**Kick-off: indoor SF6 load break switch, 12 kV, 630 A**

Our ring main cubicles need their own three-pole switch. Utilities and factories use it to connect, isolate and earth one cable feeder. It is worked by hand, with no auxiliary supply. We plan 2,000 a year at a works cost of about €1,200.

**Room and mass**
- At most 380 mm wide, 1,000 mm front to back and 440 mm high; at most 55 kg.

**Must fit**
- Busbars above and cables below, at 210 mm pole pitch; the row may run across the cubicle or into it.
- Upper terminals M10 × 20. Lower terminals M10 × 15 in a hexagon 17 across flats, 4 mm proud. Earth bar on the left, M8 × 16. Voltage-indicator taps M8 × 14.
- Four M6 front fixings on 290 × 167 mm; two M10 rear bolts, 705 mm behind them.
- Our handle: a 20 mm bar with one key, 10 wide, 3 high and 20 long.
- The cable door's link, which pulls down 10 mm at the right-hand edge.

**Duty**
- 25 kA for 2 s, 63 kA peak, including closing onto a fault.
- 42 kV for one minute, 75 kV impulse; at least 125 mm of air between phases and to earthed metal. Type tests to IEC 62271.
- 5,000 switching and 3,000 earthing operations.
- At most 75 N·m at the handle. Contact speed must not depend on the operator.
- Sealed for life, with at most 250 g of SF6.

**Safety**
- No wrong sequence of closing and earthing. The cable door opens only when the feeder is truly earthed, and the earth stays on while it is open.
- An internal arc vents away from the operator.
- The contacts' position shows at the front.

Leave connection points for a later motor and auxiliary switches.

---

**Which way the poles run**

Width settles the layout first. At 210 mm pitch the outer poles stand 420 mm apart, so a row across the front breaks the 380 mm limit before it has any housing. The poles go one behind the other, and one rotor runs back from the front through all three. The first pole needs 125 mm of air to the mounting face plus half a 30 mm terminal. I put it at 141 mm, and the others at 351 and 561.

For the contacts I weigh a load switch with a separate earthing switch against one moving bridge per pole. Two switches need two sets of moving contacts, more gas, and an interlock to keep them from being closed together. A single bridge can't be in two places. It rests 30° above horizontal when open. Turned 60° anticlockwise it stands upright between the upper and lower contacts. Turned 60° clockwise it joins a horn of the lower contact to the earth contact. Every pole breaks at two places in series, with about 33 mm of gas at each when open.

Each bridge is a pair of copper blades, 30 × 5 mm and 22 wide at the ends. That gives 2 × 5 × 22 = 220 mm², or 2.9 A/mm² at 630 A and 114 A/mm² at 25 kA. For two seconds I allow 141. The earth contact's finger is tighter, with about 200 mm² at the pads and 125 A/mm², not counting its arc tip. Fault current draws twin blades together and so presses them harder onto the contact. The fixed contact is 8 mm thick and spreads pads that rest 6.4 mm apart, which raises each blade spring from 82 to 100 N. With two springs and two pads to a blade, that is 100 N a pad.

Silvered pads won't survive arcs, so tungsten-copper tips touch about 7° before them and part after them. A magnet beside each load-breaking contact drives the arc through the gas. A moulded PFA shield holds the magnet and covers it.

**A housing that is its own insulator**

A welded steel tank would need six bushings for the live terminals, each with a seal. Cast epoxy insulates by itself, and the nine copper stems are cast in. At 2,000 a year, moulds for pressure gelation are justified. The lower shell is a round-bottomed trough that also serves as the frame. Its wall is 8 mm; at 0.04 MPa the hoop stress is 0.04 × 124 / 8 = 0.6 MPa. The upper shell is a dome with skirts and sheds, so its mould halves part sideways.

The gas limit fixes the pressure. The housing holds 26 litres, and SF6 weighs about 6.1 g per litre at one bar: 26 × 1.4 × 6.1 = 222 g. At 0.1 MPa gauge it would be 317 g.

The shells meet on a 5 mm EPDM cord in a 3.8 mm groove, a squeeze of 24%, under 16 M8 bolts. Two O-rings seal the shaft. A panel 80 × 52 mm in the rear wall is only 2 mm thick, so an internal arc should burst it backwards. It is also the housing's weakest place: about 0.5 × 0.04 × 52² / 2² = 14 MPa in bending, and 34 MPa the other way during evacuation. The resin's creep strength and the bursting pressure have yet to be worked out.

**Speed that the hand can't spoil**

A handle geared straight to the rotor would make contact speed the operator's business. A spring must throw it. Two spring drives, one for each function, would be the obvious way, but only one shaft ever turns at a time. For the cost target I put a single compression spring between two cranks, one on each operating shaft. Whichever crank turns, the other is its anchor.

The cranks have a 32 mm radius. From rest to dead centre the spring shortens by 33.4 mm and rises from 255 to 1,340 N: (255 + 1,340) / 2 × 0.0334 = 27 J. I estimate about 4 m/s at the contacts from that. Even full spring force at full radius would be 1,340 × 0.032 = 43 N·m at the handle.

To close or to earth, the handle turns freely for 58° before its driver picks up the crank. The crank's drive pin in turn runs free in a slotted sector, so the contacts stay put until the spring is past dead centre. Then the spring runs ahead of the hand. The sector's 48 mm arm and a 123.5 mm link turn a 50 mm lever on the main shaft. In the closed position the pivots are 171.1 mm apart and arm plus link measure 171.5, so they stand almost in line and hold the rotor there. The sectors land on polyurethane rings. Two hooked latches trap the lever's pin within 4° of open, and a cam on the operating shaft lifts the one in the way just before dead centre.

The frame plates are laser-cut, because outlines this large don't repay a die at this volume; so are cheeks and sectors. Links, latches, cams and blades are blanked. The shafts and the links' pins are 42CrMo4, and the mechanism's shafts run in bronze bushes. The two operating shafts are the same piece. Hexagons with one deeper flat join rotor and mechanism, so the mechanism comes off without opening the gas space and goes back only one way round.

**Proving the earth**

A slide driven by a 30 mm crank on the main shaft moves 30 × sin 60° = 26 mm each way and covers whichever socket must not be used. For the cable door I could sense the earth handle alone, but with a broken spring the handle could reach its stop while the rotor was still short of the earth contacts. So the door rod has two conditions. Its shutter must find the earth socket's slot pointing up, and a pawl must find a notch in the slide, which arrives only from about 54° of the rotor's 60°. Once down, the shutter fills the slot and locks the earth on.

I buy the fasteners, dowel pins, clips, shims, O-rings, magnets and molecular sieve.

**Putting it together**

Shells and rotor are cast round their inserts. All fixed contacts get their tips, the upper and lower ones also magnets and shields, and the lower ones are bolted in. The rotor is built up with its blades and lowered in with its rear bearing and a selected shim. Drive shaft, seal cartridge, valve, earth contacts and adsorbent follow, then the upper shell. The housing is evacuated, leak-tested and filled. The mechanism is built on its middle plate, closed with the rear plate, and fitted with everything at open. Slide, indicator and front plate come last.

**Against the brief**

- Size: met, at 342 × 898 × 391 mm. Mass: met by estimate, at 48 kg with gas.
- Pole pitch, terminals, taps and fixings: met as given; the rear slots are 11 mm wide. The handle socket is 20.5 mm with a 10.5 mm keyway. The door rod travels 10 mm.
- Air: met as drawn, with 180 mm between poles and 126 mm to the mounting face, against 125. That last millimetre needs watching on castings: the first pole's place must get a tolerance that keeps within it.
- SF6: met, at 222 g. Sealing for life: to be tested.
- Handle torque: the spring asks for less than 43 N·m, which leaves 32 for friction; to be confirmed on a first article.
- Speed independent of the operator: met by the free travel past dead centre; its value is to be tested.
- Sequence, door interlock and indicator: met as far as the main shaft, to which the indicator is pinned. The strength of coupling, drive shaft and rotor hub beyond it must be calculated and type-tested.
- Motor and auxiliary switches: met, with a spring post, a spare standoff, plate holes and lever outputs.
- Withstand voltages, temperature rise, fault making and breaking, short-time current and arc venting: to be type-tested.
- 5,000 and 3,000 operations: to be tested.
- Works cost: not costed, so the €1,200 isn't shown; pieces and hours must be priced before release. The single spring, the shared shaft design and the cast-in stems serve it.

Some weak spots stay open. The prescribed lower hexagon leaves 172 mm² round its thread: 3.7 A/mm² in service and 145 in a fault, above my limit over its 4 mm. It relies on the full 30 mm stem right behind it to draw the heat away. A hexagon of 18 mm would give 202 mm² and 124 A/mm², but it departs from the brief and has to be agreed before release. The spring guide's M8 stud depends on its preload, and the slide's crank and posts take a jolt at every snap; both need a fatigue sum before release. Blows and rebound are estimates until the life test.

design.py (build123d, millimetres) builds the pieces and their assembly, and ends with product, the parts list, where each made piece names the folder of its shop programs. Its other words: bodies: what moves as one, the first standing still; joins: how the copies of a body hold; joints: a tree, each at 0 in the pose drawn; stops: copies that meet at the end of a range; loops: pins that close a linkage; followers: pushed along until they touch; springs: their two ends; order: each copy with the way it comes from, and how far; show: about six seconds of the product at work; stands: false if it is held, hung or bolted down; mounted: what a wall, door or bench holds; part_of: the larger machine; yearly: how many are made in a year; spec: the ratings, loads, sizes and flows of such a product; fills: oil, gas, sand, potting or vacuum in a vessel, not drawn. Part 1 of 4:

FILE: design.py
"""Indoor SF6 three-position load break switch, 12 kV, 630 A, with a single-spring mechanism; drawn open."""

from functools import cache
from math import acos, asin, atan2, cos, degrees, dist, radians, sin, sqrt, tan

from build123d import *


# x runs across the front and y from the mounting face to the rear. Heights (_H) count from the rotor's axis,
# depths (_DEPTH) forward from the mounting face, and angles anticlockwise as the operator sees them.
AXIS_Z = 186
POLE_PITCH, MID_Y = 210, 351
POLES = [MID_Y + k * POLE_PITCH for k in (-1, 0, 1)]
RUN, TIGHT, SNUG = 0.08, 0.04, 0.025  # on the shaft: play of a running fit, interference of a press fit, and of one up to 6 across
LOOSE = 0.2  # play in holes that are left as cut, or hardened and plated afterwards
HEX_PLAY = 0.1  # a hexagon in its broached socket
PIN_GRIP = 0.02  # holes that hold a dowel pin are reamed so much under its size
BORE_CLOSES = 0.05  # a bronze bush or hub is bored so much larger, and closes to size as it is pressed in
PITCH = {4: 0.7, 6: 1, 8: 1.25, 10: 1.5}
FINE_PITCH = 1.5
THREAD_LEAD = 0.2  # tapped holes are countersunk so far beyond the thread
CLEARANCE = {6: 6.6, 8: 9}
CLOSE_CLEARANCE = {6: 6.4, 8: 8.4}
DRAFT = 1  # on the shells

# Flange
JOINT_H, FLANGE_T, DECK_T, FLANGE_W, FLANGE_Y = 42, 16, 20, 330, (10, 698)  # the deck is the lower shell's flange
DECK_H = JOINT_H - DECK_T
RIM = (158, 349, 92)  # the upper flange: half width, half length, corner radius
BOLT_X, BOLT_PITCH, END_BOLT_X, END_BOLT_Y = 149, 105, 50, 336
BOLT_ROW = [MID_Y + (k - 2.5) * BOLT_PITCH for k in range(6)]
THROUGH_BOLTS = [(s * BOLT_X, y) for s in (-1, 1) for y in BOLT_ROW]
END_BOLTS = [(s * END_BOLT_X, MID_Y + end * END_BOLT_Y) for end in (-1, 1) for s in (-1, 1)]
BOLT_BOSS_D, SCOOP_D, FLUTE_D = 29, 30, 39
DOWELS, DOWEL = [(-BOLT_X, POLES[0]), (BOLT_X, POLES[-1])], (8, 20)  # they line the upper contacts up with the blades
SEAL_LINE, SEAL_CORD, SEAL_GROOVE_W, SEAL_GROOVE_T = (136, 322, 84), 5, 6.6, 3.8
GATE_Y, GATE_W, GATE_NOTCH, GATE_PAD = 445, 26, 4, (128, -62)  # where the resin enters both shells

# Lower shell
WALL = 8
TUB_R, TUB_HALF_L, TUB_CORNER = 132, 312, 55
SHROUD_D, SHROUD_H, SHROUD_WALL, SHROUD_BLEND, CONE_D = 132, -172, 5, 10, (70, 96)
RIB_X, RIB_W, RIB_H, RIB_BLEND = 134, 30, -93, 8
EARTH_BOSS_X, EARTH_BOSS_D, EARTH_H = -160, 40, 11
LEDGE_X, LEDGE_H, LEDGE_W = -90, 21, 42
LUG_X, LUG_T, LUG_H, LUG_WEB_H, BODY_L = 115, 12, -68, -48, 725
LUG_SLOT_Y, LUG_SLOT = BODY_L - 20, (11, 19)
FIN_T, FIN_PITCH, FIN_REACH, REAR_FIN_Y, FRONT_FIN_Y = 6, 14, 10, 662, 27
NECK_X, NECK_H, NECK_CORNER = (-147, 100), -74, 64
PLATE_BOLTS = [(-136, 15), (89, 15), (0, -55)]
VALVE_AT = (-116, -15)
TAP_X, TAP_RIB_W = 118, 20
REAR_WALL_Y = MID_Y + TUB_HALF_L - WALL
BURST_AT, BURST_SIZE, BURST_T = (53, -26), (80, 52), 2  # a thin panel that vents an inner arc to the rear
BEARING_W, BEARING_T, POCKET_LIP = 36, 14, 4
SIEVE, SIEVE_X = (40, 13, 60), -50
PEDESTAL_X = (-76, 25)
HORN_REST_X, HORN_REST, HORN_FORK = 34, (14, 18), 6

# Upper shell. Rows: height, half width, half length, corner radius.
DOME = [(JOINT_H + FLANGE_T - 1, 138, 324, 86), (80, 128, 319, 83), (102, 111, 311, 77), (128, 83, 298, 66)]
VAULT = [(JOINT_H, 129, 315, 78), (62, 125, 313, 76), (82, 116, 309, 73), (102, 100, 302, 67), (119, 77, 288, 56)]
VAULT_TOP = [VAULT[-1], (128, 54, 270, 43), (133, 24, 248, 20)]
SKIRTS = [(101, 128, 341, 96, 46), (127, 108, 329, 82, 24)]  # and the width of the tapered rim
CROWN_H, CROWN_R = 143, 230
CROWN = [(MID_Y - 308, 121), (MID_Y + 308, 121), (MID_Y + 270, CROWN_H, 70), (MID_Y - 270, CROWN_H, 70)]
TALL_ARCH, LOW_ARCH, ARCH_PITCH, ARCH_T = (177, 96), (163, 92), 22, (9, 5)  # height and radius; thickness at root and crest
BARRIER_X, BARRIER_H, BARRIER_L, BARRIER_T = -30, 48, 110, 5  # clear of the blades as they swing past CLOSED and EARTH
TOP_H, BOTTOM_H = 205, SHROUD_H - 4  # the terminals' faces
BUSHING = [  # radius, height, rounding
    (41, 130), (40, 148, 2), (27, 150, 4),  # collar
    (27, 161, 3), (44, 162.5, 1.2), (44, 165.5, 1.2), (27, 169, 3),  # small shed
    (27, 178, 3), (54, 179, 1.2), (54, 182, 1.2), (24, 190, 3),  # large shed
    (21.5, TOP_H - 1, 7), (0, TOP_H - 1), (0, 130),  # cap
]

# Terminals and inserts. Threads are size and length.
UPPER_THREAD, LOWER_THREAD, EARTH_THREAD, INSERT_THREAD = (10, 20), (10, 15), (8, 16), (8, 14)
TERMINAL_D, TERMINAL_FLATS, EARTH_FACE_D = 20, 17, 18
INSERT_HEX, INSERT_L = 14, 22
SCREEN_WIRE, SCREEN_R, SCREEN_H, SCREEN_TAP_H = 2, 31, -135, RIB_H + 10

# Current path
OPEN_ANGLE, THROW = 30, 60
CONTACT_W, CONTACT_T, CONTACT_R, CONTACT_EDGE, HORN_R, TRAILING_W = 32, 8, 62, 1.5, 92, 14
STEM_D, STEM_END_R, STEM_STEP_R, CONTACT_SCREW_R = 30, 88, 110, 99
STEM_BOSS_R, STEM_BOSS = STEM_STEP_R + 3, (28, 31, 30)  # radius at the face, radius at the root, length
ANCHOR_R, ANCHOR_PITCH, ANCHOR_D, ANCHOR_W, ANCHOR_EDGE = 126, 22, 25, 6, 2
EARTH_STEP_X, EARTH_SCREW_X, EARTH_SCREW_THREAD = -122, -111, (8, 14)
EARTH_END_X, EARTH_RIB, EARTH_GROOVE = -95, (3.9, 2), (4, 2.3)  # a rib across the stem's seat keeps the earth contact square
TIP_L, TIP_W, TIP_WEDGE, TIP_OFFSET = 24, 8, 10, 9
FORGING_DRAFT, FORGING_STOCK, FOOT_W, HEEL_X = 3, 1.5, 24, -101
FINGER_ROOT_W, EARTH_NECK_R, EARTH_NECK_T = 22, (89, 103), 16  # the neck, and the finger with its arc tip, have over 210 mm2 for 25 kA over 2 s
MAGNET_AT, MAGNET, MAGNET_EAR_R = (28, CONTACT_SCREW_R), (18, 10), STEM_STEP_R - CONTACT_SCREW_R
MAGNET_POCKET = (MAGNET[0] + 0.1, 6)
MAGNET_FACE = CONTACT_T / 2 - MAGNET_POCKET[1] + MAGNET[1]
SHIELD_WALL, SHIELD_DRAFT = 2, 1
BLADE_L, BLADE_W, BLADE_T, BLADE_GAP, BLADE_BOLT_R = 156, 30, 5, 10, 47
BLADE_END_W, BLADE_TAPER_R, BLADE_SLEEVE_D = 22, (53, 60), 10
BLADE_TIP_R, BLADE_TIP_LEAD, SKIM = (76, 84), 2.5, 0.2  # after brazing, one cut skims a blade's pads and tips level
PAD_R, PAD_SIZE, PAD_H, PAD_FLUTE = 69, (8, 11, 1), 1.8, (8, 0.6)  # a fixed contact spreads tips and pads from 6.4 to 8
PADS = [(end * PAD_R, 0) for end in (-1, 1)]
BLADE_FLOAT, BLADE_SPRING_L, TONGUE_R, TONGUE_T = 2.8, 16, 53, 8  # a bridge follows a contact that lies up to 1.8 off its plane
ROTOR_Y, ROTOR_D, ROTOR_HUB_D, ROTOR_HUB_W, JOURNAL_D = 52, 50, 80, 52, 24
ROTOR_RIB_D, ROTOR_RIB_PITCH = 72, 30
DRIVE_HEX, HEX_CORNERS, HUB_FLATS, HUB_L, SLEEVE_L = 17, 19, 30, 30, MID_Y - TUB_HALF_L + WALL
MASTER_FLAT = 1  # one flat of each drive hexagon lies so much deeper, so that rotor and indicator couple one way only

# Shaft seal
SLEEVE_D, SLEEVE_GROOVE, SLEEVE_GROOVES = 50, (44, 7), (15, 28, 41)
CARTRIDGE_D, CARTRIDGE_HEAD, CARTRIDGE_FLATS, CARTRIDGE_FLATS_Z = 48, 7, 41, 3
CARTRIDGE_THREAD, PILOT_D, THREAD_RELIEF = (36, 16), 32, (2.5, 3)  # the relief: so much under size, so wide
SLEEVE_THREAD = (CARTRIDGE_THREAD[0], CARTRIDGE_THREAD[1] + 2)
SHAFT_RINGS, SHAFT_RING_GROOVE, RING_SEAT = (8, 18), (24.8, 4), 1.5
FRONT_BEARING, THRUST_T, BEARING_FLOOR, ROTOR_SHIM_T, LAND_END = (24, 19), 1.5, 2, 2, 8
COLLAR_D, COUPLING_D, COUPLING_L, SHAFTS_MEET = 28, 30, 19.4, 18

# Fill valve
VALVE_D, VALVE_HEAD, VALVE_FLATS, VALVE_FLATS_Z = 26, 11, 24, 5
CAP_DEPTH, CAP_L, CAP_FLOOR = 16.5, 18, 13.5
VALVE_THREAD, CAP_THREAD, VALVE_INSERT_L = (16, 12), (20, 10), 36
VALVE_INSERT_THREAD = (VALVE_THREAD[0], VALVE_THREAD[1] + 3)
VALVE_BORE, PASSAGE_D, PASSAGE_L, CHAMBER_D, CHAMBER_L = 8, 5, 85, 14.5, 32
POPPET_LIFT, POPPET_BACK, POPPET_SLOT = 3, -16.5, (2.5, 3)
POPPET_GROOVE_W, BARB_D, BARB_LAND, BARB_LEAD = 2, 7.8, 0.3, 1.2  # a barb keeps the ring on the open poppet
VALVE_SEAT, VALVE_END = -VALVE_THREAD[1], CAP_DEPTH + CAP_FLOOR

# Springs: outside diameter and wire. O-rings: bore and cord.
BLADE_COIL, VALVE_COIL, MAIN_COIL, LATCH_COIL, ROD_COIL = (12, 1.8), (10, 1.3), (37.5, 6), (5.5, 0.9), (16, 1.2)
SHAFT_RING, CARTRIDGE_RING, VALVE_RING, POPPET_RING, CAP_RING = (20, 3), (40, 2), (18, 2), (7, 2.5), (12, 2)

# Mechanism frame
PLATE_T, FRONT_T, RECESS = 4, 2, 4
REAR_DEPTH, MIDDLE_DEPTH, FRONT_DEPTH = 30, 118, 170  # the plates' rear faces
INNER_DEPTH, OUTER_DEPTH = REAR_DEPTH + PLATE_T, MIDDLE_DEPTH + PLATE_T
FRAME_LEFT = -46
MOUNT_H, FIXING, FIXING_H = (-88, 108), (290, 167), 9
STANDOFFS, STANDOFF_D, STANDOFF_SEAT_D, STANDOFF_THREAD = [(48, 37), (150, 42)], 15, 10, (8, 19)
TIE_AT, POST_AT, SPARE_AT = (-35, -56), (-6, 86), (-61, 35)  # the spare standoff takes the bracket of auxiliary switches
TIES = [TIE_AT, POST_AT]
ALL_STANDOFFS = STANDOFFS + TIES + [SPARE_AT]
BOLTED_PILLARS = [(28, 123), (162, 5), (162, -75)]
PILLAR_D, PILLAR_L, PILLAR_THREAD = 12, MIDDLE_DEPTH - INNER_DEPTH, (8, 15)
FRONT_PILLARS = [(33, 139), (151, 61), (33, -148)]
FRONT_PILLAR_D, FRONT_PILLAR_L, FRONT_THREAD, FRONT_STUD_L = 10, FRONT_DEPTH - RECESS - OUTER_DEPTH, (6, 12), 14
POST_FLATS, POST_L, POST_THREAD = 12, 46, (8, 16)
ANCHOR_AT, ANCHOR_SEAT_D, BOND_AT = (38, -99), 5, (15, -111)
SHAFT_X, SHAFT_H = 101, 110
CENTRE, SWITCH_AT, EARTH_AT = (0, 0), (SHAFT_X, -SHAFT_H), (SHAFT_X, SHAFT_H)
SHAFT_D, SPINDLE_D, SHAFT_FLATS, SOCKET_D, SOCKET_DEPTH = 20, 16, 17, 28, 161
SOCKET_BORE, SOCKET_SLOT = (20.5, 22), (10.5, 21)  # for a handle of 20 whose one key, 10 wide, 3 high and 20 long, goes right in
BUSH_WALL, BUSH_FLANGE, STUD_D, STUD_SEAT_L, STUD_THREAD = 2, 2, 12, PLATE_T - 0.3, (10, 20)
END_PLAY, SHIM_T = 0.2, 1
EDGE_BREAK = 0.2  # brushed onto the cut edges of the plates that a hand can reach

# Linkage
LEVER_T, SECTOR_T, DRIVER_T, LATCH_T, CAM_T = 5, 6, 8, 4, 3
MAIN_CHEEK_DEPTHS, LINK_DEPTHS, SECTOR_DEPTH = (40, 95), (50.6, 45.3), 56
CRANK_DEPTH, CRANK_W = 69.5, 24
SPRING_DEPTH = CRANK_DEPTH + CRANK_W / 2
DRIVER_DEPTH, CAM_DEPTH, LATCH_DEPTHS = 94, 108.5, (103, 113)
MAIN_R, MAIN_PIN_D, LINK_PIN_D, SECTOR_R, SECTOR_ARM_W, LINK_L, LINK_W = 50, 14, 12, 48, 24, 123.5, 24
CRANK_R, CRANK_REST, CRANK_THROW, CHEEK_R, CRANK_PIN_D = 32, 170, 176, 31, 10
DRIVE_PIN_R, DRIVE_PIN_ANGLE, SECTOR_DISC_R, SECTOR_GAP_R = 23, 180, 29, 17
HANDLE_THROW, DRIVER_PLAY, DRIVER_LEAD = 180, 90, 58  # the handle turns through the lead before it picks the crank up
CRANK_NOSE, CRANK_SPUR = (CRANK_R, 0, 13), (36, 108, 7)  # lobes of a cheek: reach, angle, tip radius
CRANK_STOP_D, CRANK_STOP_ARM, SECTOR_STOP_D, SECTOR_STOP_R = 16, 25, 16, 44
HANDLE_STOP_D, HANDLE_STOP_L, HANDLE_STOP_SEAT_D, HANDLE_STOP_R, HANDLE_STOP_ANGLE = 12, 30, 10, 26, 90
SECTOR_STOP_FOOT, HANDLE_STOP_FOOT = (40, 4), (20, 2)  # they spread a stop's moment over the plate
BUFFER_D, BUFFER_BORE, BUFFER_L, SECTOR_STOP_HEAD = 36, 12, 9.5, (15, 1.5)
BUFFER_DEPTH = SECTOR_DEPTH + SECTOR_T - SECTOR_STOP_HEAD[1] - BUFFER_L
HANDLE_PIN_D, HANDLE_PIN_L, HANDLE_PIN_TAIL, HANDLE_PIN_DEPTH = 8, 40, 12, 129
CAM_R, CAM_LIFT, CAM_DWELL, CAM_RAMP, CAM_DETENT, NOTCH_R = 24, 4.5, 30, 18, 1, 8
ROLLER_D, ROLLER_BORE, ROLLER_W, ROLLER_ANGLE = 14, 7, 5.6, 250
LATCH_X, LATCH_H, LATCH_BORE, LATCH_HUB_R, PIVOT_FLANGE_D = 53.5, 121, 16, 14, 35
HEEL_REACH, HEEL_R, HEEL_PLAY = 33, 7, 0.7  # a latch's heel meets the cam's spacer so many degrees beyond the cam's lift
HOOK_SEAT_R, HOOK_WRAP, PEG_AT, PEG_D, PEG_HEAD_D = 8, 35, (22, 77), 3.5, 8
OVERRUN = 4  # the hooks trap the main pin within so many degrees of open
ROLLER_SHANK_D, PEG_SHANK_D, RIVET_FLARE = 5, 2.5, 0.7
SECTOR_PIN_COLLAR_D, SECTOR_PIN_FLARE = SECTOR_ARM_W, 1.5
HUB_D, HUB_SEAT_D, HUB_BORE, PIN_SEAT_D = 25, 22, SPINDLE_D + BORE_CLOSES, 10

# Spring guide: a rod that slides in a sleeve, between two eyes; lengths count from the eye at each end
SEAT_D, SEAT_L, SPIGOT_END, EYE_D, EYE_L, EYE_T, EYE_BORE = 34.5, 36, 46, 20, 33, CRANK_W - 2 * LEVER_T - 0.6, CRANK_PIN_D + 0.1
GUIDE_SLEEVE, GUIDE_ROD, GUIDE_BORE_L, GUIDE_VENT_D, GUIDE_STROKE = (22, 90), (12, 70), 72, 3, 34.5
GUIDE_THREAD, GUIDE_RELIEF = (8, 13), (6.2, 2.5)  # the relief: so thick, so wide
EYE_THREAD = (GUIDE_THREAD[0], GUIDE_THREAD[1] + 3)
GUIDE_MOUTH = SPIGOT_END + GUIDE_SLEEVE[1]
GUIDE_VENT_Z = GUIDE_MOUTH - GUIDE_BORE_L + GUIDE_VENT_D

# Interlocks
SLIDE_DEPTH, SLIDE_T = 162, 3
INDICATOR_D, INDICATOR_T, INDICATOR_BAR = 46, 2.5, (42, 3, 0.5)
NOSE_D, NOSE_FLATS, NOSE_L, INDICATOR_HUB_L = 12, 9, 12, 8  # the main shaft's front end
SLIDE_CRANK_R, SLIDE_CRANK_DEPTH, SLIDE_PIN_D = 30, 155, 6
INDICATOR_DEPTH, NOSE_PIN, NOSE_PIN_Z = SLIDE_CRANK_DEPTH + LEVER_T, (2, 16), 3.5
SLIDE_POSTS, SLIDE_POST_D, SLIDE_POST_BODY_D = [(87, -56), (87, 48)], 8, 14
SLIDE_EDGE_X, HANDLE_ROOM = 97, 18  # when open, the slide keeps so far from both sockets' axes
PAWL_AT, PAWL_HUB_R, PAWL_NOSE, PAWL_GAP, PAWL_PIN = (106, -10), 7.5, (22, 6), 1, (5, 12)  # the nose: reach and width
PAWL_NOTCH, EARTH_PROVED = (10, 16), 54  # the rotor's angle from which the pawl enters the slide
ROD_X, ROD_DEPTH, ROD_SECTION, ROD_H = 151, 155, (8, 10), (-112, 55)
ROD_GUIDES_H, ROD_PIN_H, ROD_SCREWS_H = (-54, 43), -28, (-91, -103)  # the screws take the link to the cubicle's door
ROD_TRAVEL, ROD_PIN_D, ROD_STOP_D = 10, 5, 3
GUIDE_T, GUIDE_FOOT_X, GUIDE_FOOT_L = 3, (108, 122), 18
SHUTTER_X, SHUTTER_H, SHUTTER_DEPTH, SHUTTER_T, FINGER_W, FINGER_GAP = (125, 137), (-62, 141), 154, 4, 8, 1
ROD_PIN_X, GUIDE_PLAY = (132, 160), 0.4


def polar(radius, angle, centre=(0, 0)):
    return centre[0] + radius * cos(radians(angle)), centre[1] + radius * sin(radians(angle))


def heading(start, end):
    return degrees(atan2(end[1] - start[1], end[0] - start[0]))


def turned(point, angle, centre=(0, 0)):
    """A point of a lever that lies at that angle about the centre."""
    return polar(point[1], angle + 90, polar(point[0], angle, centre))


def elbow_angle(pivot, arm, end, link):
    """Where an arm on that pivot points when its tip lies a link's length from the end."""
    reach = dist(pivot, end)
    return heading(pivot, end) + degrees(acos((reach**2 + arm**2 - link**2) / (2 * reach * arm)))


def sector_angle(shaft, rotor):
    """Where the sector's arm on that shaft points, with the rotor so far from open."""
    return elbow_angle(shaft, SECTOR_R, polar(MAIN_R, rotor), LINK_L)


def roller_place(lift):
    """The middle of the closing latch's roller, so far lifted by its cam."""
    radius = CAM_R + lift + ROLLER_D / 2
    return polar(radius, elbow_angle(SWITCH_AT, radius, LATCH_PIVOTS[0], ROLLER_ARM), SWITCH_AT)


# Pairs list the switch side first, then the earth side.
SHAFTS = (SWITCH_AT, EARTH_AT)
CRANK_ANGLES = (CRANK_REST, CRANK_REST - 180)
SPRING_PINS = [polar(CRANK_R, a, s) for s, a in zip(SHAFTS, CRANK_ANGLES)]
DRIVE_PINS = [polar(DRIVE_PIN_R, a + DRIVE_PIN_ANGLE, s) for s, a in zip(SHAFTS, CRANK_ANGLES)]
SPRING_ANGLE = heading(*SPRING_PINS)
SPRING_SEATS = [polar(way * SEAT_L, SPRING_ANGLE, p) for way, p in zip((1, -1), SPRING_PINS)]
SECTOR_ANGLES = [sector_angle(s, 0) for s in SHAFTS]
SECTOR_ENDS = [sector_angle(s, way * THROW) for s, way in zip(SHAFTS, (1, -1))]
SECTOR_PINS = [polar(SECTOR_R, a, s) for s, a in zip(SHAFTS, SECTOR_ANGLES)]
SECTOR_STOPS = [turned((SECTOR_STOP_R, -(SECTOR_ARM_W + BUFFER_D) / 2), a, s) for s, a in zip(SHAFTS, SECTOR_ENDS)]
MAIN_PIN_AT, HOOKED_AT = (MAIN_R, 0), polar(MAIN_R, OVERRUN)
STOP_FLANKS = [angle + degrees(acos((CHEEK_R - tip_r) / reach)) for reach, angle, tip_r in (CRANK_SPUR, CRANK_NOSE)]
CRANK_STOPS = [turned((CHEEK_R + CRANK_STOP_D / 2, -CRANK_STOP_ARM), a + flank, s) for s, a, flank in zip(SHAFTS, CRANK_ANGLES, STOP_FLANKS)]
PIN_TO_STOP = degrees(asin((HANDLE_STOP_D + HANDLE_PIN_D) / 2 / HANDLE_STOP_R))
HANDLE_PIN_ANGLE = HANDLE_STOP_ANGLE + PIN_TO_STOP + HANDLE_THROW
HANDLE_STOPS = [polar(HANDLE_STOP_R, a, s) for s in SHAFTS for a in (HANDLE_PIN_ANGLE + PIN_TO_STOP, HANDLE_STOP_ANGLE)]
LATCH_PIVOTS = [(LATCH_X, -LATCH_H), (LATCH_X, LATCH_H)]
LATCH_ANGLE = heading(LATCH_PIVOTS[0], HOOKED_AT) - 90
ROLLER_ON_CAM = polar(CAM_R + ROLLER_D / 2, ROLLER_ANGLE, SWITCH_AT)
ROLLER_ARM, ROLLER_HEADING = dist(LATCH_PIVOTS[0], ROLLER_ON_CAM), heading(LATCH_PIVOTS[0], ROLLER_ON_CAM)
ROLLER_AT = polar(ROLLER_ARM, ROLLER_HEADING - LATCH_ANGLE)
LATCH_LIFT = ROLLER_HEADING - heading(LATCH_PIVOTS[0], roller_place(CAM_DETENT + CAM_LIFT))
LATCH_THROW = LATCH_LIFT + HEEL_PLAY
HEEL_AT = polar(HEEL_REACH, elbow_angle(LATCH_PIVOTS[0], HEEL_REACH, SWITCH_AT, COLLAR_D / 2 + HEEL_R) + LATCH_THROW - LATCH_ANGLE)
PEG_X, PEG_H = turned(PEG_AT, LATCH_ANGLE, LATCH_PIVOTS[0])
SLIDE_TRAVEL = SLIDE_CRANK_R * sin(radians(THROW))
PAWL_PIN_AT = (sum(SHUTTER_X) / 2, PAWL_AT[1] + ROD_TRAVEL / 2)
PAWL_TAIL, PAWL_ANGLE = dist(PAWL_AT, PAWL_PIN_AT), heading(PAWL_AT, PAWL_PIN_AT)

ON_FACE = (Align.CENTER, Align.CENTER, Align.MIN)
UNDER_FACE = (Align.CENTER, Align.CENTER, Align.MAX)


# ---------------------------------------------------------------- Shared features


def stepped(start, *steps):
    """A turned body along z from start; each step is (diameter, the z at which it ends)."""
    points, z = [(0, start)], start
    for diameter, end in steps:
        points += [(diameter / 2, z), (diameter / 2, end)]
        z = end
    with BuildPart() as body:
        with BuildSketch(Plane.XZ):
            Polygon(*points, (0, z), align=None)
        revolve(axis=Axis.Z)
    return body.part


def tap_drill(size):
    return round(size - PITCH[size], 1)


def tapped(size, length):
    """The room of a blind tapped hole that enters at z = 0 and runs down, with its tap drill."""
    core, floor = tap_drill(size), -length - 3 * PITCH[size]
    with BuildPart() as room:
        with BuildSketch(Plane.XZ):
            Polygon(
                (0, 0), (0, floor - 0.3 * core), (core / 2, floor), (core / 2, -length), (size / 2, -length), (size / 2, -THREAD_LEAD),
                (size / 2 + THREAD_LEAD, 0), align=None,
            )
        revolve(axis=Axis.Z)
    return room.part


def outline(*corners):
    """A flat outline through corners (x, y) or (x, y, radius)."""
    points = [c[:2] for c in corners]
    anticlockwise = sum(a[0] * b[1] - b[0] * a[1] for a, b in zip(points, points[1:] + points[:1])) > 0
    with BuildSketch() as flat:
        Polygon(*(points if anticlockwise else points[::-1]), align=None)
        for x, y, radius in (c for c in corners if len(c) == 3):
            fillet(flat.vertices().sort_by_distance((x, y, 0))[0], radius)
    return flat.sketch


def lobe(hub_r, tip, tip_r):
    """A lever's outline: a hub at the origin and a round tip, joined by tangents."""
    way, flank = heading((0, 0), tip), degrees(acos((hub_r - tip_r) / dist((0, 0), tip)))
    hub = [polar(hub_r, way + a) for a in (flank, 180, -flank)]
    nose = [polar(tip_r, way + a, tip) for a in (-flank, 0, flank)]
    with BuildSketch() as flat:
        with BuildLine():
            ThreePointArc(*hub)
            Line(hub[2], nose[0])
            ThreePointArc(*nose)
            Line(nose[2], hub[0])
        make_face()
    return flat.sketch


def double_d(diameter, flats):
    with BuildSketch() as flat:
        Circle(diameter / 2)
        Rectangle(flats, diameter, mode=Mode.INTERSECT)
    return flat.sketch


def holes(*groups):
    """Round holes in a flat; each group is (diameter, places)."""
    with BuildSketch() as flat:
        for diameter, places in groups:
            with Locations(*places):
                Circle(diameter / 2)
    return flat.sketch


def tube(outside, bore, length):
    with BuildPart() as ring:
        Cylinder(outside / 2, length, align=ON_FACE)
        Hole(bore / 2)
    return ring.part


def spacer(outside, bore, length):
    with BuildPart() as ring:
        add(tube(outside, bore, length))
        chamfer(ring.edges().filter_by(GeomType.CIRCLE), 0.3)
    return ring.part


def coil(size, length):
    """The room that a coil spring takes."""
    outside, wire = size
    return tube(outside, outside - 2 * wire, length)


def over_ring(ring):
    """An O-ring's outside diameter, which is that of its seat in a face."""
    bore, cord = ring
    return bore + 2 * cord


def hexagon_cut(flats, start, end):
    """What is milled off a round end to leave a hexagon."""
    with BuildPart() as chips:
        with BuildSketch(Plane.XY.offset(start)):
            Circle(flats)
            RegularPolygon(flats / 2, 6, major_radius=False, mode=Mode.SUBTRACT)
        extrude(amount=end - start)
    return chips.part


def drive_hexagon(flats):
    """A hexagon with its master flat toward +y."""
    with BuildSketch() as flat:
        RegularPolygon(flats / 2, 6, major_radius=False)
        with Locations((0, flats / 2 - MASTER_FLAT)):
            Rectangle(flats, flats, align=(Align.CENTER, Align.MIN), mode=Mode.SUBTRACT)
    return flat.sketch


def drive_cut(start, end, angle=0):
    """What is milled off a shaft's end to leave a drive hexagon."""
    with BuildPart() as chips:
        with BuildSketch(Plane.XY.offset(start)):
            Circle(DRIVE_HEX)
            add(drive_hexagon(DRIVE_HEX - HEX_PLAY), rotation=angle, mode=Mode.SUBTRACT)
        extrude(amount=end - start)
    return chips.part


def flats_cut(width, start, length=20):
    """What is milled off a round head, from start upward, to leave two flats."""
    with BuildPart() as chips:
        with Locations(*[(s * (width / 2 + 5), 0, start) for s in (-1, 1)]):
            Box(10, 2 * width, length, align=ON_FACE)
    return chips.part


def emboss(length, width, corner, height):
    """A form with walls at 45 degrees that stands on z = 0; the sizes are those of its flat top."""
    with BuildPart() as form:
        with BuildSketch(Plane.XY.offset(-1)):
            RectangleRounded(length + 2 * height, width + 2 * height, corner + height)
        extrude(amount=height + 1)
        chamfer(form.edges().group_by(Axis.Z)[-1], height)
    return form.part


def rims(body, diameter):
    """A turned body's edges of that diameter, from its lower end upward."""
    return body.edges().filter_by(GeomType.CIRCLE).filter_by(lambda edge: abs(2 * edge.radius - diameter) < 0.001).sort_by(Axis.Z)


def end_edge(body, end):
    """The outer edge of a turned body's lower (0) or upper (-1) end."""
    return body.edges().filter_by(GeomType.CIRCLE).group_by(Axis.Z)[end].sort_by(SortBy.RADIUS)[-1]


def across(y):
    """The housing's cross-section plane at y; it faces the front."""
    return Plane.XZ.offset(-y)


def facing(at, depth, angle=0):
    """A place in the housing's coordinates with its z toward the operator."""
    return Pos(at[0], -depth, at[1]) * Rot(90, 0, 0) * Rot(0, 0, angle)


# ---------------------------------------------------------------- Cast-in pieces

FLIP = Rot(180, 0, 0)
INSERT_PLACES = [Pos(TAP_X, y, RIB_H) * FLIP * Rot(0, 0, 30) for y in POLES]
INSERT_PLACES += [facing(at, 0, 30) for at in PLATE_BOLTS] + [Pos(x, y, JOINT_H) for x, y in END_BOLTS]


def insert_blank():
    groove = 3
    with BuildPart() as blank:
        with BuildSketch():
            RegularPolygon(INSERT_HEX / 2, 6, major_radius=False)
        extrude(amount=-INSERT_L)
        with Locations((0, 0, groove - INSERT_L)):
            add(tube(2 * INSERT_HEX, INSERT_HEX - groove, groove), mode=Mode.SUBTRACT)
    return blank.part


def make_insert():
    """M8 x 14, for the mounting plate, the flange's end bolts and the indicator taps."""
    with BuildPart() as insert:
        add(insert_blank())
        add(tapped(*INSERT_THREAD), mode=Mode.SUBTRACT)
    return insert.part


def stem_blank(grooves, *end):
    """A terminal stem from its rounded inner end outward. Shallow, rounded grooves anchor it in the resin"""
    rim, root = STEM_D / 2, ANCHOR_D / 2
    floor, mouth = ANCHOR_W / 2, ANCHOR_W / 2 + rim - root
    profile = [(0, STEM_END_R), (rim, STEM_END_R, 3)]
    for z in (ANCHOR_R + k * ANCHOR_PITCH for k in range(grooves)):
        profile += [(radius, z + along, ANCHOR_EDGE) for radius, along in ((rim, -mouth), (root, -floor), (root, floor), (rim, mouth))]
    with BuildPart() as blank:
        with BuildSketch(Plane.XZ):
            add(outline(*profile, *end, (0, end[-1][1])))
        revolve(axis=Axis.Z)
        chamfer(end_edge(blank, -1), 0.5)
    return blank.part


def upper_stem_blank():
    return stem_blank(3, (STEM_D / 2, TOP_H))


def lower_stem_blank():
    """Its z points down from the rotor's axis. It keeps its full section up to the hexagon, and so draws the joint's heat away."""
    face, nose = -SHROUD_H, TERMINAL_D / 2
    with BuildPart() as blank:
        add(stem_blank(2, (STEM_D / 2, face), (nose, face), (nose, -BOTTOM_H)))
        add(hexagon_cut(TERMINAL_FLATS, -SHROUD_H, -BOTTOM_H), mode=Mode.SUBTRACT)
    return blank.part


def stem(blank, face, thread):
    """A terminal stem: M10 in its outer face, a lap with a shoulder for the contact at its inner end."""
    with BuildPart() as piece:
        add(blank)
        with Locations((0, CONTACT_T / 2, STEM_STEP_R)):
            Box(STEM_D, STEM_D, STEM_D, align=(Align.CENTER, Align.MAX, Align.MAX), mode=Mode.SUBTRACT)
        with Locations(facing((0, CONTACT_SCREW_R), 0)):
            Hole(8 / 2)
        with Locations((0, 0, face)):
            add(tapped(*thread), mode=Mode.SUBTRACT)
    return piece.part


def make_upper_stem():
    return stem(upper_stem_blank(), TOP_H, UPPER_THREAD)


def make_lower_stem():
    return stem(lower_stem_blank(), -BOTTOM_H, LOWER_THREAD)


def earth_stem_blank():
    """It lies along x, at its place across the housing."""
    with BuildPart() as blank:
        add(stepped(EARTH_BOSS_X, (EARTH_FACE_D, EARTH_BOSS_X + 5), (22, EARTH_STEP_X - 6), (STEM_D, EARTH_END_X)), rotation=(0, 90, 0))
        for end, rise in ((EARTH_END_X - EARTH_RIB[0], 0), (EARTH_END_X, EARTH_RIB[1])):
            with Locations((EARTH_STEP_X, 0, LEDGE_H - EARTH_H + rise)):
                Box(end - EARTH_STEP_X, STEM_D, STEM_D, align=(Align.MIN, Align.CENTER, Align.MIN), mode=Mode.SUBTRACT)
    return blank.part


def make_earth_stem():
    with BuildPart() as piece:
        add(earth_stem_blank())
        with Locations(Pos(EARTH_BOSS_X, 0, 0) * Rot(0, -90, 0)):
            add(tapped(*EARTH_THREAD), mode=Mode.SUBTRACT)
        with Locations((EARTH_SCREW_X, 0, LEDGE_H - EARTH_H)):
            add(tapped(*EARTH_SCREW_THREAD), mode=Mode.SUBTRACT)
    return piece.part


def screen_path():
    """From the indicator tap along its rib, down inside the terminal's cone, and round the lower stem; 5 of resin or more covers it."""
    bend_r = 5
    drop_x = sqrt(SCREEN_R**2 + bend_r**2)
    leaves, start = polar(SCREEN_R, degrees(atan2(bend_r, SCREEN_R))), polar(SCREEN_R, -15)
    lead = [(TAP_X - INSERT_HEX / 2, SCREEN_TAP_H), (92, SCREEN_TAP_H), (64, -107), (drop_x, -121), (drop_x, SCREEN_H + bend_r)]
    with BuildLine() as path:
        FilletPolyline(*[(x, 0, h) for x, h in lead], radius=bend_r)
        TangentArc((drop_x, 0, SCREEN_H + bend_r), (*leaves, SCREEN_H), tangent=(0, 0, -1))
        ThreePointArc((*leaves, SCREEN_H), (-SCREEN_R, 0, SCREEN_H), (*start, SCREEN_H))
    return path.wire()


@cache
def make_screen_ring():
    """The capacitive electrode round a lower stem, with its lead to the indicator tap."""
    with BuildPart() as ring:
        with BuildSketch(Plane((TAP_X - INSERT_HEX / 2, 0, SCREEN_TAP_H), z_dir=(1, 0, 0))):
            Circle(SCREEN_WIRE / 2)
        sweep(path=screen_path())
    return ring.part


def valve_insert_blank():
    """The mounting plate bears on its collar and so earths the valve."""
    return stepped(-VALVE_INSERT_L, (VALVE_D, -28), (VALVE_D - 4, -23), (VALVE_D, -6), (VALVE_D + 8, 0))


def make_valve_insert():
    """Spring chamber, M16 x 1.5 and the seat of an O-ring"""
    size, length = VALVE_INSERT_THREAD
    with BuildPart() as insert:
        add(valve_insert_blank())
        add(stepped(-VALVE_INSERT_L, (PASSAGE_D, -CHAMBER_L), (CHAMBER_D, -length), (size, -RING_SEAT), (over_ring(VALVE_RING), 0)), mode=Mode.SUBTRACT)
    return insert.part


def shaft_sleeve_blank():
    with BuildPart() as blank:
        Cylinder(SLEEVE_D / 2, SLEEVE_L, align=UNDER_FACE)
        with Locations(*[(0, 0, -z) for z in SLEEVE_GROOVES]):
            add(tube(2 * SLEEVE_D, *SLEEVE_GROOVE), mode=Mode.SUBTRACT)
    return blank.part


def make_shaft_sleeve():
    """Pilot, M36 x 1.5 with its relief, and the seat of an O-ring"""
    size, length = SLEEVE_THREAD
    with BuildPart() as sleeve:
        add(shaft_sleeve_blank())
        add(stepped(-SLEEVE_L, (PILOT_D, -length - 4), (size + 0.5, -length), (size, -RING_SEAT), (over_ring(CARTRIDGE_RING), 0)), mode=Mode.SUBTRACT)
    return sleeve.part


# ---------------------------------------------------------------- Housing


def trough(inset):
    """The lower shell's round-bottomed body, or the room so far inside it."""
    radius, half_l, corner = TUB_R - inset, TUB_HALF_L - inset, TUB_CORNER - inset
    with BuildSketch(Plane((0, MID_Y, 0))) as plan:
        with BuildLine():
            side = Spline((radius, corner - half_l), (radius, half_l - corner))
            ends = Polyline((radius - corner, half_l), (0, half_l), (0, -half_l), (radius - corner, -half_l))
            RadiusArc(side @ 1, ends @ 0, -corner)
            RadiusArc(ends @ 1, side @ 0, -corner)
        make_face()
    with BuildPart() as body:
        extrude(plan.sketch, amount=JOINT_H, dir=(0, 0, 1))
        mirror(about=Plane.YZ)
        revolve(plan.sketch, Axis.Y, 180)
    return body.part


def level(h, half_w, half_l, corner):
    """A level section of the housing."""
    with BuildSketch(Plane((0, MID_Y, h))) as section:
        RectangleRounded(2 * half_w, 2 * half_l, corner)
    return section.sketch.face()


def neck_section(grow):
    left, right, bottom = NECK_X[0] - grow, NECK_X[1] + grow, NECK_H - grow
    return outline((left, DECK_H), (left, bottom, NECK_CORNER + grow), (right, bottom, NECK_CORNER + grow), (right, DECK_H))


def side_ribs():
    """A rib on each side of each pole, blended into the trough."""
    half, wall = RIB_W / 2, TUB_R - 0.1
    root_angle = degrees(acos(-RIB_H / wall)) - 90
    root = polar(wall, root_angle)
    flank = [(RIB_X + 40, half), (wall, half, RIB_BLEND), (wall, RIB_W), (wall - 5, RIB_W)]
    with BuildPart() as ribs:
        with BuildSketch(mode=Mode.PRIVATE) as section, Locations(*[(0, y) for y in POLES]):
            add(outline(*flank, *[(x, -y, *radius) for x, y, *radius in flank[::-1]]))
        extrude(section.sketch, amount=DECK_H)
        revolve(section.sketch, Axis.Y, 70)
        with BuildSketch(across(0)):
            add(outline((RIB_X, DECK_H), (RIB_X, RIB_H, 3), (*root, 2 * RIB_BLEND), polar(20, root_angle - 95, root), (70, DECK_H)))
        extrude(amount=-BODY_L, mode=Mode.INTERSECT)
        mirror(about=Plane.YZ)
    return ribs.part


def dowel_holes():
    with BuildPart() as room:
        with Locations(*[(x, y, JOINT_H) for x, y in DOWELS]):
            Cylinder((DOWEL[0] + 0.2) / 2, DOWEL[1] + 0.4)
    return room.part


def shroud_hollow():
    """The room between a shroud and the terminal cone in its middle."""
    inside, top = SHROUD_D / 2 - SHROUD_WALL, -STEM_STEP_R
    with BuildPart() as hollow:
        with BuildSketch(Plane.XZ):
            add(outline((CONE_D[0] / 2, SHROUD_H), (inside, SHROUD_H), (inside - 1.5, top), (CONE_D[1] / 2, top)))
        revolve(axis=Axis.Z)
        Cylinder(TUB_R, SHROUD_D, rotation=(90, 0, 0), mode=Mode.SUBTRACT)
        fillet(hollow.faces().filter_by(GeomType.CYLINDER).edges(), 4)
    return hollow.part


def rear_lug():
    """A slotted mounting lug about x = 0, with three fins and the web that ties it to the trough."""
    root, first_fin, half = REAR_WALL_Y - 30, REAR_FIN_Y - FIN_PITCH, LUG_T / 2 + FIN_REACH
    with BuildPart() as lug:
        with BuildSketch(*[across(REAR_FIN_Y + k * FIN_PITCH) for k in (-1, 0, 1)]):
            add(outline((-half - 1, DECK_H), (-half, LUG_H - FIN_REACH, 5), (half, LUG_H - FIN_REACH, 5), (half + 1, DECK_H)))
        extrude(amount=FIN_T / 2, both=True)
        fillet(lug.edges().filter_by(Plane.XZ).filter_by_position(Axis.Z, 2 * LUG_H, DECK_H - 1), 2)
        with BuildSketch(Plane.YZ):
            add(outline((root, DECK_H), (root, LUG_WEB_H), (first_fin, LUG_WEB_H), (first_fin, LUG_H), (BODY_L, LUG_H, 2), (BODY_L, DECK_H)))
            with Locations((LUG_SLOT_Y, LUG_H)):
                SlotOverall(2 * LUG_SLOT[1], LUG_SLOT[0], rotation=90, mode=Mode.SUBTRACT)
        extrude(amount=LUG_T / 2, both=True)
    return lug.part


def neck():
    """It carries the mounting plate: three fins, and a swelling that holds the gas passage."""
    with BuildPart() as body:
        with BuildSketch(*[across(FRONT_FIN_Y + k * FIN_PITCH) for k in (-1, 0, 1)]):
            add(neck_section(FIN_REACH))
        extrude(amount=FIN_T / 2, both=True)
        fillet(body.edges().filter_by(Plane.XZ).filter_by_position(Axis.Z, 2 * NECK_H, DECK_H - 1), 2)
        with BuildSketch(across(0)):
            add(neck_section(0))
        extrude(amount=-(FRONT_FIN_Y + FIN_PITCH))
        with BuildSketch(across(0)):
            add(outline((2 - TUB_R, DECK_H), (2 - TUB_R, -62, 48), (-60, -62), (-60, DECK_H)))
        extrude(amount=-(MID_Y - TUB_HALF_L + TUB_CORNER))
    return body.part


def earth_boss():
    with BuildPart() as boss:
        with BuildSketch(Plane.YZ.offset(EARTH_BOSS_X)):
            Circle(EARTH_BOSS_D / 2)
            Rectangle(EARTH_BOSS_D, EARTH_BOSS_D / 2 + 2, align=(Align.CENTER, Align.MIN))
        extrude(amount=WALL - TUB_R - EARTH_BOSS_X + 1)
        fillet(boss.edges().group_by(Axis.X)[0], 2)
    return boss.part

def make_lower_shell():
    edge, (front, rear) = FLANGE_W / 2, FLANGE_Y
    with BuildPart() as shell:
        add(trough(0))
        # Shrouds
        with Locations(*[(0, y, SHROUD_H) for y in POLES]):
            Cone(SHROUD_D / 2, SHROUD_D / 2 + 1.5, 70, align=ON_FACE)
        fillet(shell.edges(Select.NEW), SHROUD_BLEND)
        with Locations(*[(0, y) for y in POLES]):
            add(shroud_hollow(), mode=Mode.SUBTRACT)
        fillet(shell.edges().group_by(Axis.Z)[0], 2)
        add(side_ribs())
        # Deck, neck, lugs and bosses
        with BuildSketch(Plane.XY.offset(DECK_H)):
            add(outline(
                (0, 0), (-NECK_X[0], 0), (-NECK_X[0], front), (edge, front, 4), (edge, rear, 3), (LUG_X, rear, 3), (LUG_X, BODY_L), (0, BODY_L),
            ))
            mirror(about=Plane.YZ)
        extrude(amount=DECK_T)
        fillet(shell.edges().group_by(Axis.Z)[-1], 1.2)
        with Locations(*[(x, y, DECK_H) for x, y in END_BOLTS[2:]]):
            Cone(12, 14, INSERT_L + 5 - DECK_T, align=UNDER_FACE)  # bosses round the rear inserts
        add(neck())
        with Locations(*[(s * (LUG_X - LUG_T / 2), 0) for s in (-1, 1)]):
            add(rear_lug())
        with Locations(*[(0, y, EARTH_H) for y in POLES]):
            add(earth_boss())
        # The gate's pad, and flutes for the socket under the right-hand nuts
        with BuildSketch(Plane.XY.offset(GATE_PAD[1])), Locations((GATE_PAD[0], GATE_Y)):
            RectangleRounded(GATE_W, GATE_W, 3, align=(Align.MAX, Align.CENTER))
        extrude(amount=-GATE_PAD[1])
        with Locations(*[(BOLT_X, y, DECK_H) for y in BOLT_ROW]):
            Cylinder(FLUTE_D / 2, TUB_R, align=UNDER_FACE, mode=Mode.SUBTRACT)
        # The seat of the batch stamp in the deck's edge
        with BuildSketch(Plane.YZ.offset(-edge)), Locations((BOLT_ROW[0], DECK_H)):
            Circle(9)
        extrude(amount=1, mode=Mode.SUBTRACT)
        add(gas_room(), mode=Mode.SUBTRACT)
        # Burst area and gas passage
        with BuildSketch(across(REAR_WALL_Y + BURST_T)), Locations(BURST_AT):
            SlotOverall(*BURST_SIZE, rotation=90)
        extrude(amount=-WALL, mode=Mode.SUBTRACT)
        with Locations(facing(VALVE_AT, 0)):
            Cylinder(PASSAGE_D / 2, PASSAGE_L, align=UNDER_FACE, mode=Mode.SUBTRACT)
        # Seal groove and bolt holes
        with BuildSketch(Plane((0, MID_Y, JOINT_H))):
            for grow, mode in ((SEAL_GROOVE_W / 2, Mode.ADD), (-SEAL_GROOVE_W / 2, Mode.SUBTRACT)):
                RectangleRounded(2 * (SEAL_LINE[0] + grow), 2 * (SEAL_LINE[1] + grow), SEAL_LINE[2] + grow, mode=mode)
        extrude(amount=-SEAL_GROOVE_T, mode=Mode.SUBTRACT)
        with Locations(*[(x, y, JOINT_H) for x, y in THROUGH_BOLTS]):
            Hole(CLEARANCE[8] / 2, DECK_T)
        add(dowel_holes(), mode=Mode.SUBTRACT)
        # Room for the cast-in pieces
        for blank, places in (
            (insert_blank(), INSERT_PLACES),
            (lower_stem_blank(), [Pos(0, y, 0) * Rot(0, 180, 0) for y in POLES]),
            (earth_stem_blank(), [Pos(0, y, EARTH_H) for y in POLES]),
            (make_screen_ring(), [Pos(0, y, 0) for y in POLES]),
            (valve_insert_blank(), [facing(VALVE_AT, 0)]),
            (shaft_sleeve_blank(), [facing((0, 0), 0)]),
        ):
            with Locations(*places):
                add(blank, mode=Mode.SUBTRACT)
    return shell.part


def gas_room():
    """The inside of the lower shell, which the mould's core forms"""
    with BuildPart() as room:
        add(trough(WALL))
        # The right wall keeps its thickness behind the flutes
        split(bisect_by=Plane.YZ.offset(BOLT_X - FLUTE_D / 2 - WALL).rotated((0, DRAFT, 0)), keep=Keep.BOTTOM)
        # Ledges under the earth contacts, and ribs over the tap leads
        with BuildSketch(Plane.XY.offset(LEDGE_H)):
            with Locations(*[(LEDGE_X, y) for y in POLES]):
                RectangleRounded(60, LEDGE_W, 6, align=(Align.MAX, Align.CENTER))
        extrude(amount=-LEDGE_H - TUB_R, taper=-DRAFT, mode=Mode.SUBTRACT)
        with BuildSketch(*[across(y) for y in POLES]):
            add(outline((20, -TUB_R), (TUB_R, -TUB_R), (TUB_R, -10), (100, -50), (20, -50)))
            Circle(TUB_R - 2 * WALL, mode=Mode.SUBTRACT)
        extrude(amount=TAP_RIB_W / 2, both=True, mode=Mode.SUBTRACT)
        # Bosses round the stems, and forks that steady the horns against a fault's forces
        with Locations(*[Pos(0, y, -STEM_BOSS_R) * FLIP for y in POLES]):
            Cone(*STEM_BOSS, align=ON_FACE, mode=Mode.SUBTRACT)
        with Locations(*[(HORN_REST_X, y, -HORN_R) for y in POLES]):
            add(horn_rest(), mode=Mode.SUBTRACT)
        # Pedestal with pockets for the rear bearing and the adsorbent
        with BuildSketch(across(REAR_WALL_Y)):
            add(outline((PEDESTAL_X[0], -TUB_R), (PEDESTAL_X[1], -TUB_R), (PEDESTAL_X[1], JOINT_H), (PEDESTAL_X[0], JOINT_H)))
        extrude(amount=BEARING_T + POCKET_LIP, mode=Mode.SUBTRACT)
        for lip in (0, POCKET_LIP):
            with BuildSketch(across(REAR_WALL_Y)):
                Circle(BEARING_W / 2 - lip)
                Rectangle(BEARING_W - 2 * lip, JOINT_H, align=(Align.CENTER, Align.MIN))
                with Locations((SIEVE_X, JOINT_H)):
                    Rectangle(SIEVE[0] + 0.6 - 3 * lip, SIEVE[2] + 0.3, align=(Align.CENTER, Align.MAX))
            extrude(amount=BEARING_T + lip)
    return room.part


def horn_rest():
    """A forked post; z = 0 is the underside of the horn."""
    play = 0.3
    with BuildPart() as post:
        with BuildSketch(Plane.XY.offset(HORN_FORK)):
            RectangleRounded(*HORN_REST, 3)
        extrude(amount=HORN_R + WALL - TUB_R, taper=-DRAFT)
        with Locations((0, 0, -play)):
            Box(2 * HORN_REST[0], CONTACT_T + 2 * play, 2 * HORN_FORK, align=ON_FACE, mode=Mode.SUBTRACT)
    return post.part


def skirt(h, half_w, half_l, corner, reach):
    """A plate with a drafted rim, whose top falls over that reach."""
    rim = 50
    with BuildPart() as plate:
        with BuildSketch(across(MID_Y)), Locations((half_w, h)):
            add(outline((-rim, -3), (0, -1.5, 1.2), (0, 1.5, 1.2), (-reach, 4), (-rim, 4)))
        sweep(path=level(h, half_w, half_l, corner).outer_wire())
        extrude(level(h - 3, half_w - rim, half_l - rim, corner - rim), amount=7)
    return plate.part


def bow(top, radius, *corners):
    """What stands above the upper skirt of a profile (y, h) that bends across the housing at that radius."""
    with BuildPart() as body:
        with BuildSketch(Plane.YZ):
            add(outline(*corners))
        revolve(axis=Axis((0, 0, top - radius), (0, 1, 0)))
        split(bisect_by=Plane.XY.offset(SKIRTS[1][0]))
    return body.part


def arch(y, top, radius):
    foot, (root, crest) = SKIRTS[1][0] - 2, (thickness / 2 for thickness in ARCH_T)
    return bow(top, radius, (y - root, foot), (y + root, foot), (y + crest, top, 2), (y - crest, top, 2))


def make_upper_shell():
    flange_top = JOINT_H + FLANGE_T
    bolts = THROUGH_BOLTS + END_BOLTS
    with BuildPart() as shell:
        # Flange, swelling round each bolt
        with BuildSketch(Plane.XY.offset(JOINT_H)) as flange:
            with Locations((0, MID_Y)):
                RectangleRounded(2 * RIM[0], 2 * RIM[1], RIM[2])
            add(holes((BOLT_BOSS_D, bolts)))
            fillet(flange.vertices().filter_by(lambda v: any(abs(dist((v.X, v.Y), at) - BOLT_BOSS_D / 2) < 0.01 for at in bolts)), 10)
            with Locations((-BOLT_X, MID_Y)):
                Rectangle(BOLT_BOSS_D, BOLT_PITCH)  # a land for the serial number
            with Locations((RIM[0] - GATE_NOTCH, GATE_Y)):
                RectangleRounded(GATE_W, GATE_W, 6, align=(Align.MIN, Align.CENTER), mode=Mode.SUBTRACT)
            fillet(flange.vertices().filter_by(lambda v: abs(v.X - RIM[0]) < 0.01 and abs(v.Y - GATE_Y) < GATE_W), 3)
        extrude(amount=FLANGE_T)
        fillet(shell.edges().group_by(Axis.Z)[-1], 2)
        # Dome with two skirts all round, and the crown over them
        loft([level(*row) for row in DOME])
        fillet(shell.edges(Select.NEW), 3)
        for row in SKIRTS:
            add(skirt(*row))
            fillet(shell.edges(Select.NEW), 3)
        add(bow(CROWN_H, CROWN_R, *CROWN))
        fillet(shell.edges(Select.NEW), 20)
        # Between neighbouring poles stands a tall arched rib, with a low one before it
        with Locations(*[(0, MID_Y + s * POLE_PITCH / 2) for s in (-1, 1)]):
            add([arch(0, *TALL_ARCH), arch(-ARCH_PITCH, *LOW_ARCH)])
        fillet(shell.edges(Select.NEW), 3)
        # Bushings
        with BuildPart(mode=Mode.PRIVATE) as bushing:
            with BuildSketch(Plane.XZ):
                add(outline(*BUSHING))
            revolve(axis=Axis.Z)
        with Locations(*[(0, y) for y in POLES]):
            add(bushing.part)
        fillet(shell.edges(Select.NEW), 1.5)
        with Locations(*[(x, y, flange_top) for x, y in bolts]):
            Cylinder(SCOOP_D / 2, 2 * FLANGE_T, align=ON_FACE, mode=Mode.SUBTRACT)  # scoops behind the bolt heads
            Hole(CLEARANCE[8] / 2, FLANGE_T)
        add(dowel_holes(), mode=Mode.SUBTRACT)
        add(vault(), mode=Mode.SUBTRACT)
        with Locations(*[(0, y) for y in POLES]):
            add(upper_stem_blank(), mode=Mode.SUBTRACT)
    return shell.part


def vault():
    """The inside of the upper shell, which the mould's core forms"""
    with BuildPart() as room:
        loft([level(*row) for row in VAULT])
        loft([level(*row) for row in VAULT_TOP])
        # Bosses round the stems
        with Locations(*[(0, y, STEM_BOSS_R) for y in POLES]):
            Cone(*STEM_BOSS, align=ON_FACE, mode=Mode.SUBTRACT)
        # Barriers toward the earth contacts
        with BuildSketch(Plane.XY.offset(BARRIER_H)):
            with Locations(*[(BARRIER_X, y) for y in POLES]):
                SlotOverall(BARRIER_L, BARRIER_T, rotation=90)
        extrude(amount=CROWN_H - BARRIER_H, taper=-DRAFT, mode=Mode.SUBTRACT)
        # Ribs that hold bearing and adsorbent down
        with BuildSketch(Plane.XY.offset(JOINT_H)):
            with Locations(*[(x, REAR_WALL_Y + 10) for x in (0, SIEVE_X)]):
                RectangleRounded(16, 44, 4)
        extrude(amount=CROWN_H - JOINT_H, taper=-DRAFT, mode=Mode.SUBTRACT)
    return room.part


def make_flange_seal():
    h = JOINT_H - SEAL_GROOVE_T / 2
    with BuildPart() as seal:
        with BuildSketch(across(MID_Y)):
            with Locations((SEAL_LINE[0], h)):
                Circle(SEAL_CORD / 2)
        sweep(path=level(h, *SEAL_LINE).outer_wire())
    return seal.part


# ---------------------------------------------------------------- Current path and rotor

# Pads, tips and fixed contacts are wiped with a PFPE contact grease that bears SF6 and its arc products.
# Each arc tip: the angle of the blade that rests on it, and the side from which the blade enters.
TIPS = [(OPEN_ANGLE + THROW, -1), (OPEN_ANGLE + THROW - 180, -1), (OPEN_ANGLE - THROW, 1), (OPEN_ANGLE - THROW + 180, 1)]
MAGNET_PLACES = [MAGNET_AT, (-MAGNET_AT[0], -MAGNET_AT[1])]


def fixed_contact(screw_h, magnet_at, *corners):
    """A copper plate with rounded edges, bolted to its stem. An ear beside the arc tip holds the magnet that drives the arc."""
    with BuildPart() as contact:
        with BuildSketch():
            add(outline(*corners))
            with Locations(magnet_at):
                Circle(MAGNET_EAR_R)
        extrude(amount=CONTACT_T)
        fillet(contact.edges().filter_by(Plane.XY), CONTACT_EDGE)
        with Locations((0, screw_h)):
            Hole(CLEARANCE[8] / 2)
        with Locations((*magnet_at, CONTACT_T)):
            Hole(MAGNET_POCKET[0] / 2, MAGNET_POCKET[1])
    return contact.part


def make_upper_contact():
    half, ear, under = CONTACT_W / 2, MAGNET_AT[0], MAGNET_AT[1] - MAGNET_EAR_R
    return fixed_contact(
        CONTACT_SCREW_R, MAGNET_PLACES[0], (-half, CONTACT_R, 8), (TIP_OFFSET, CONTACT_R, 2), (TIP_OFFSET, under, 2),
        (ear, under), (ear, STEM_STEP_R), (-half, STEM_STEP_R, 4),
    )
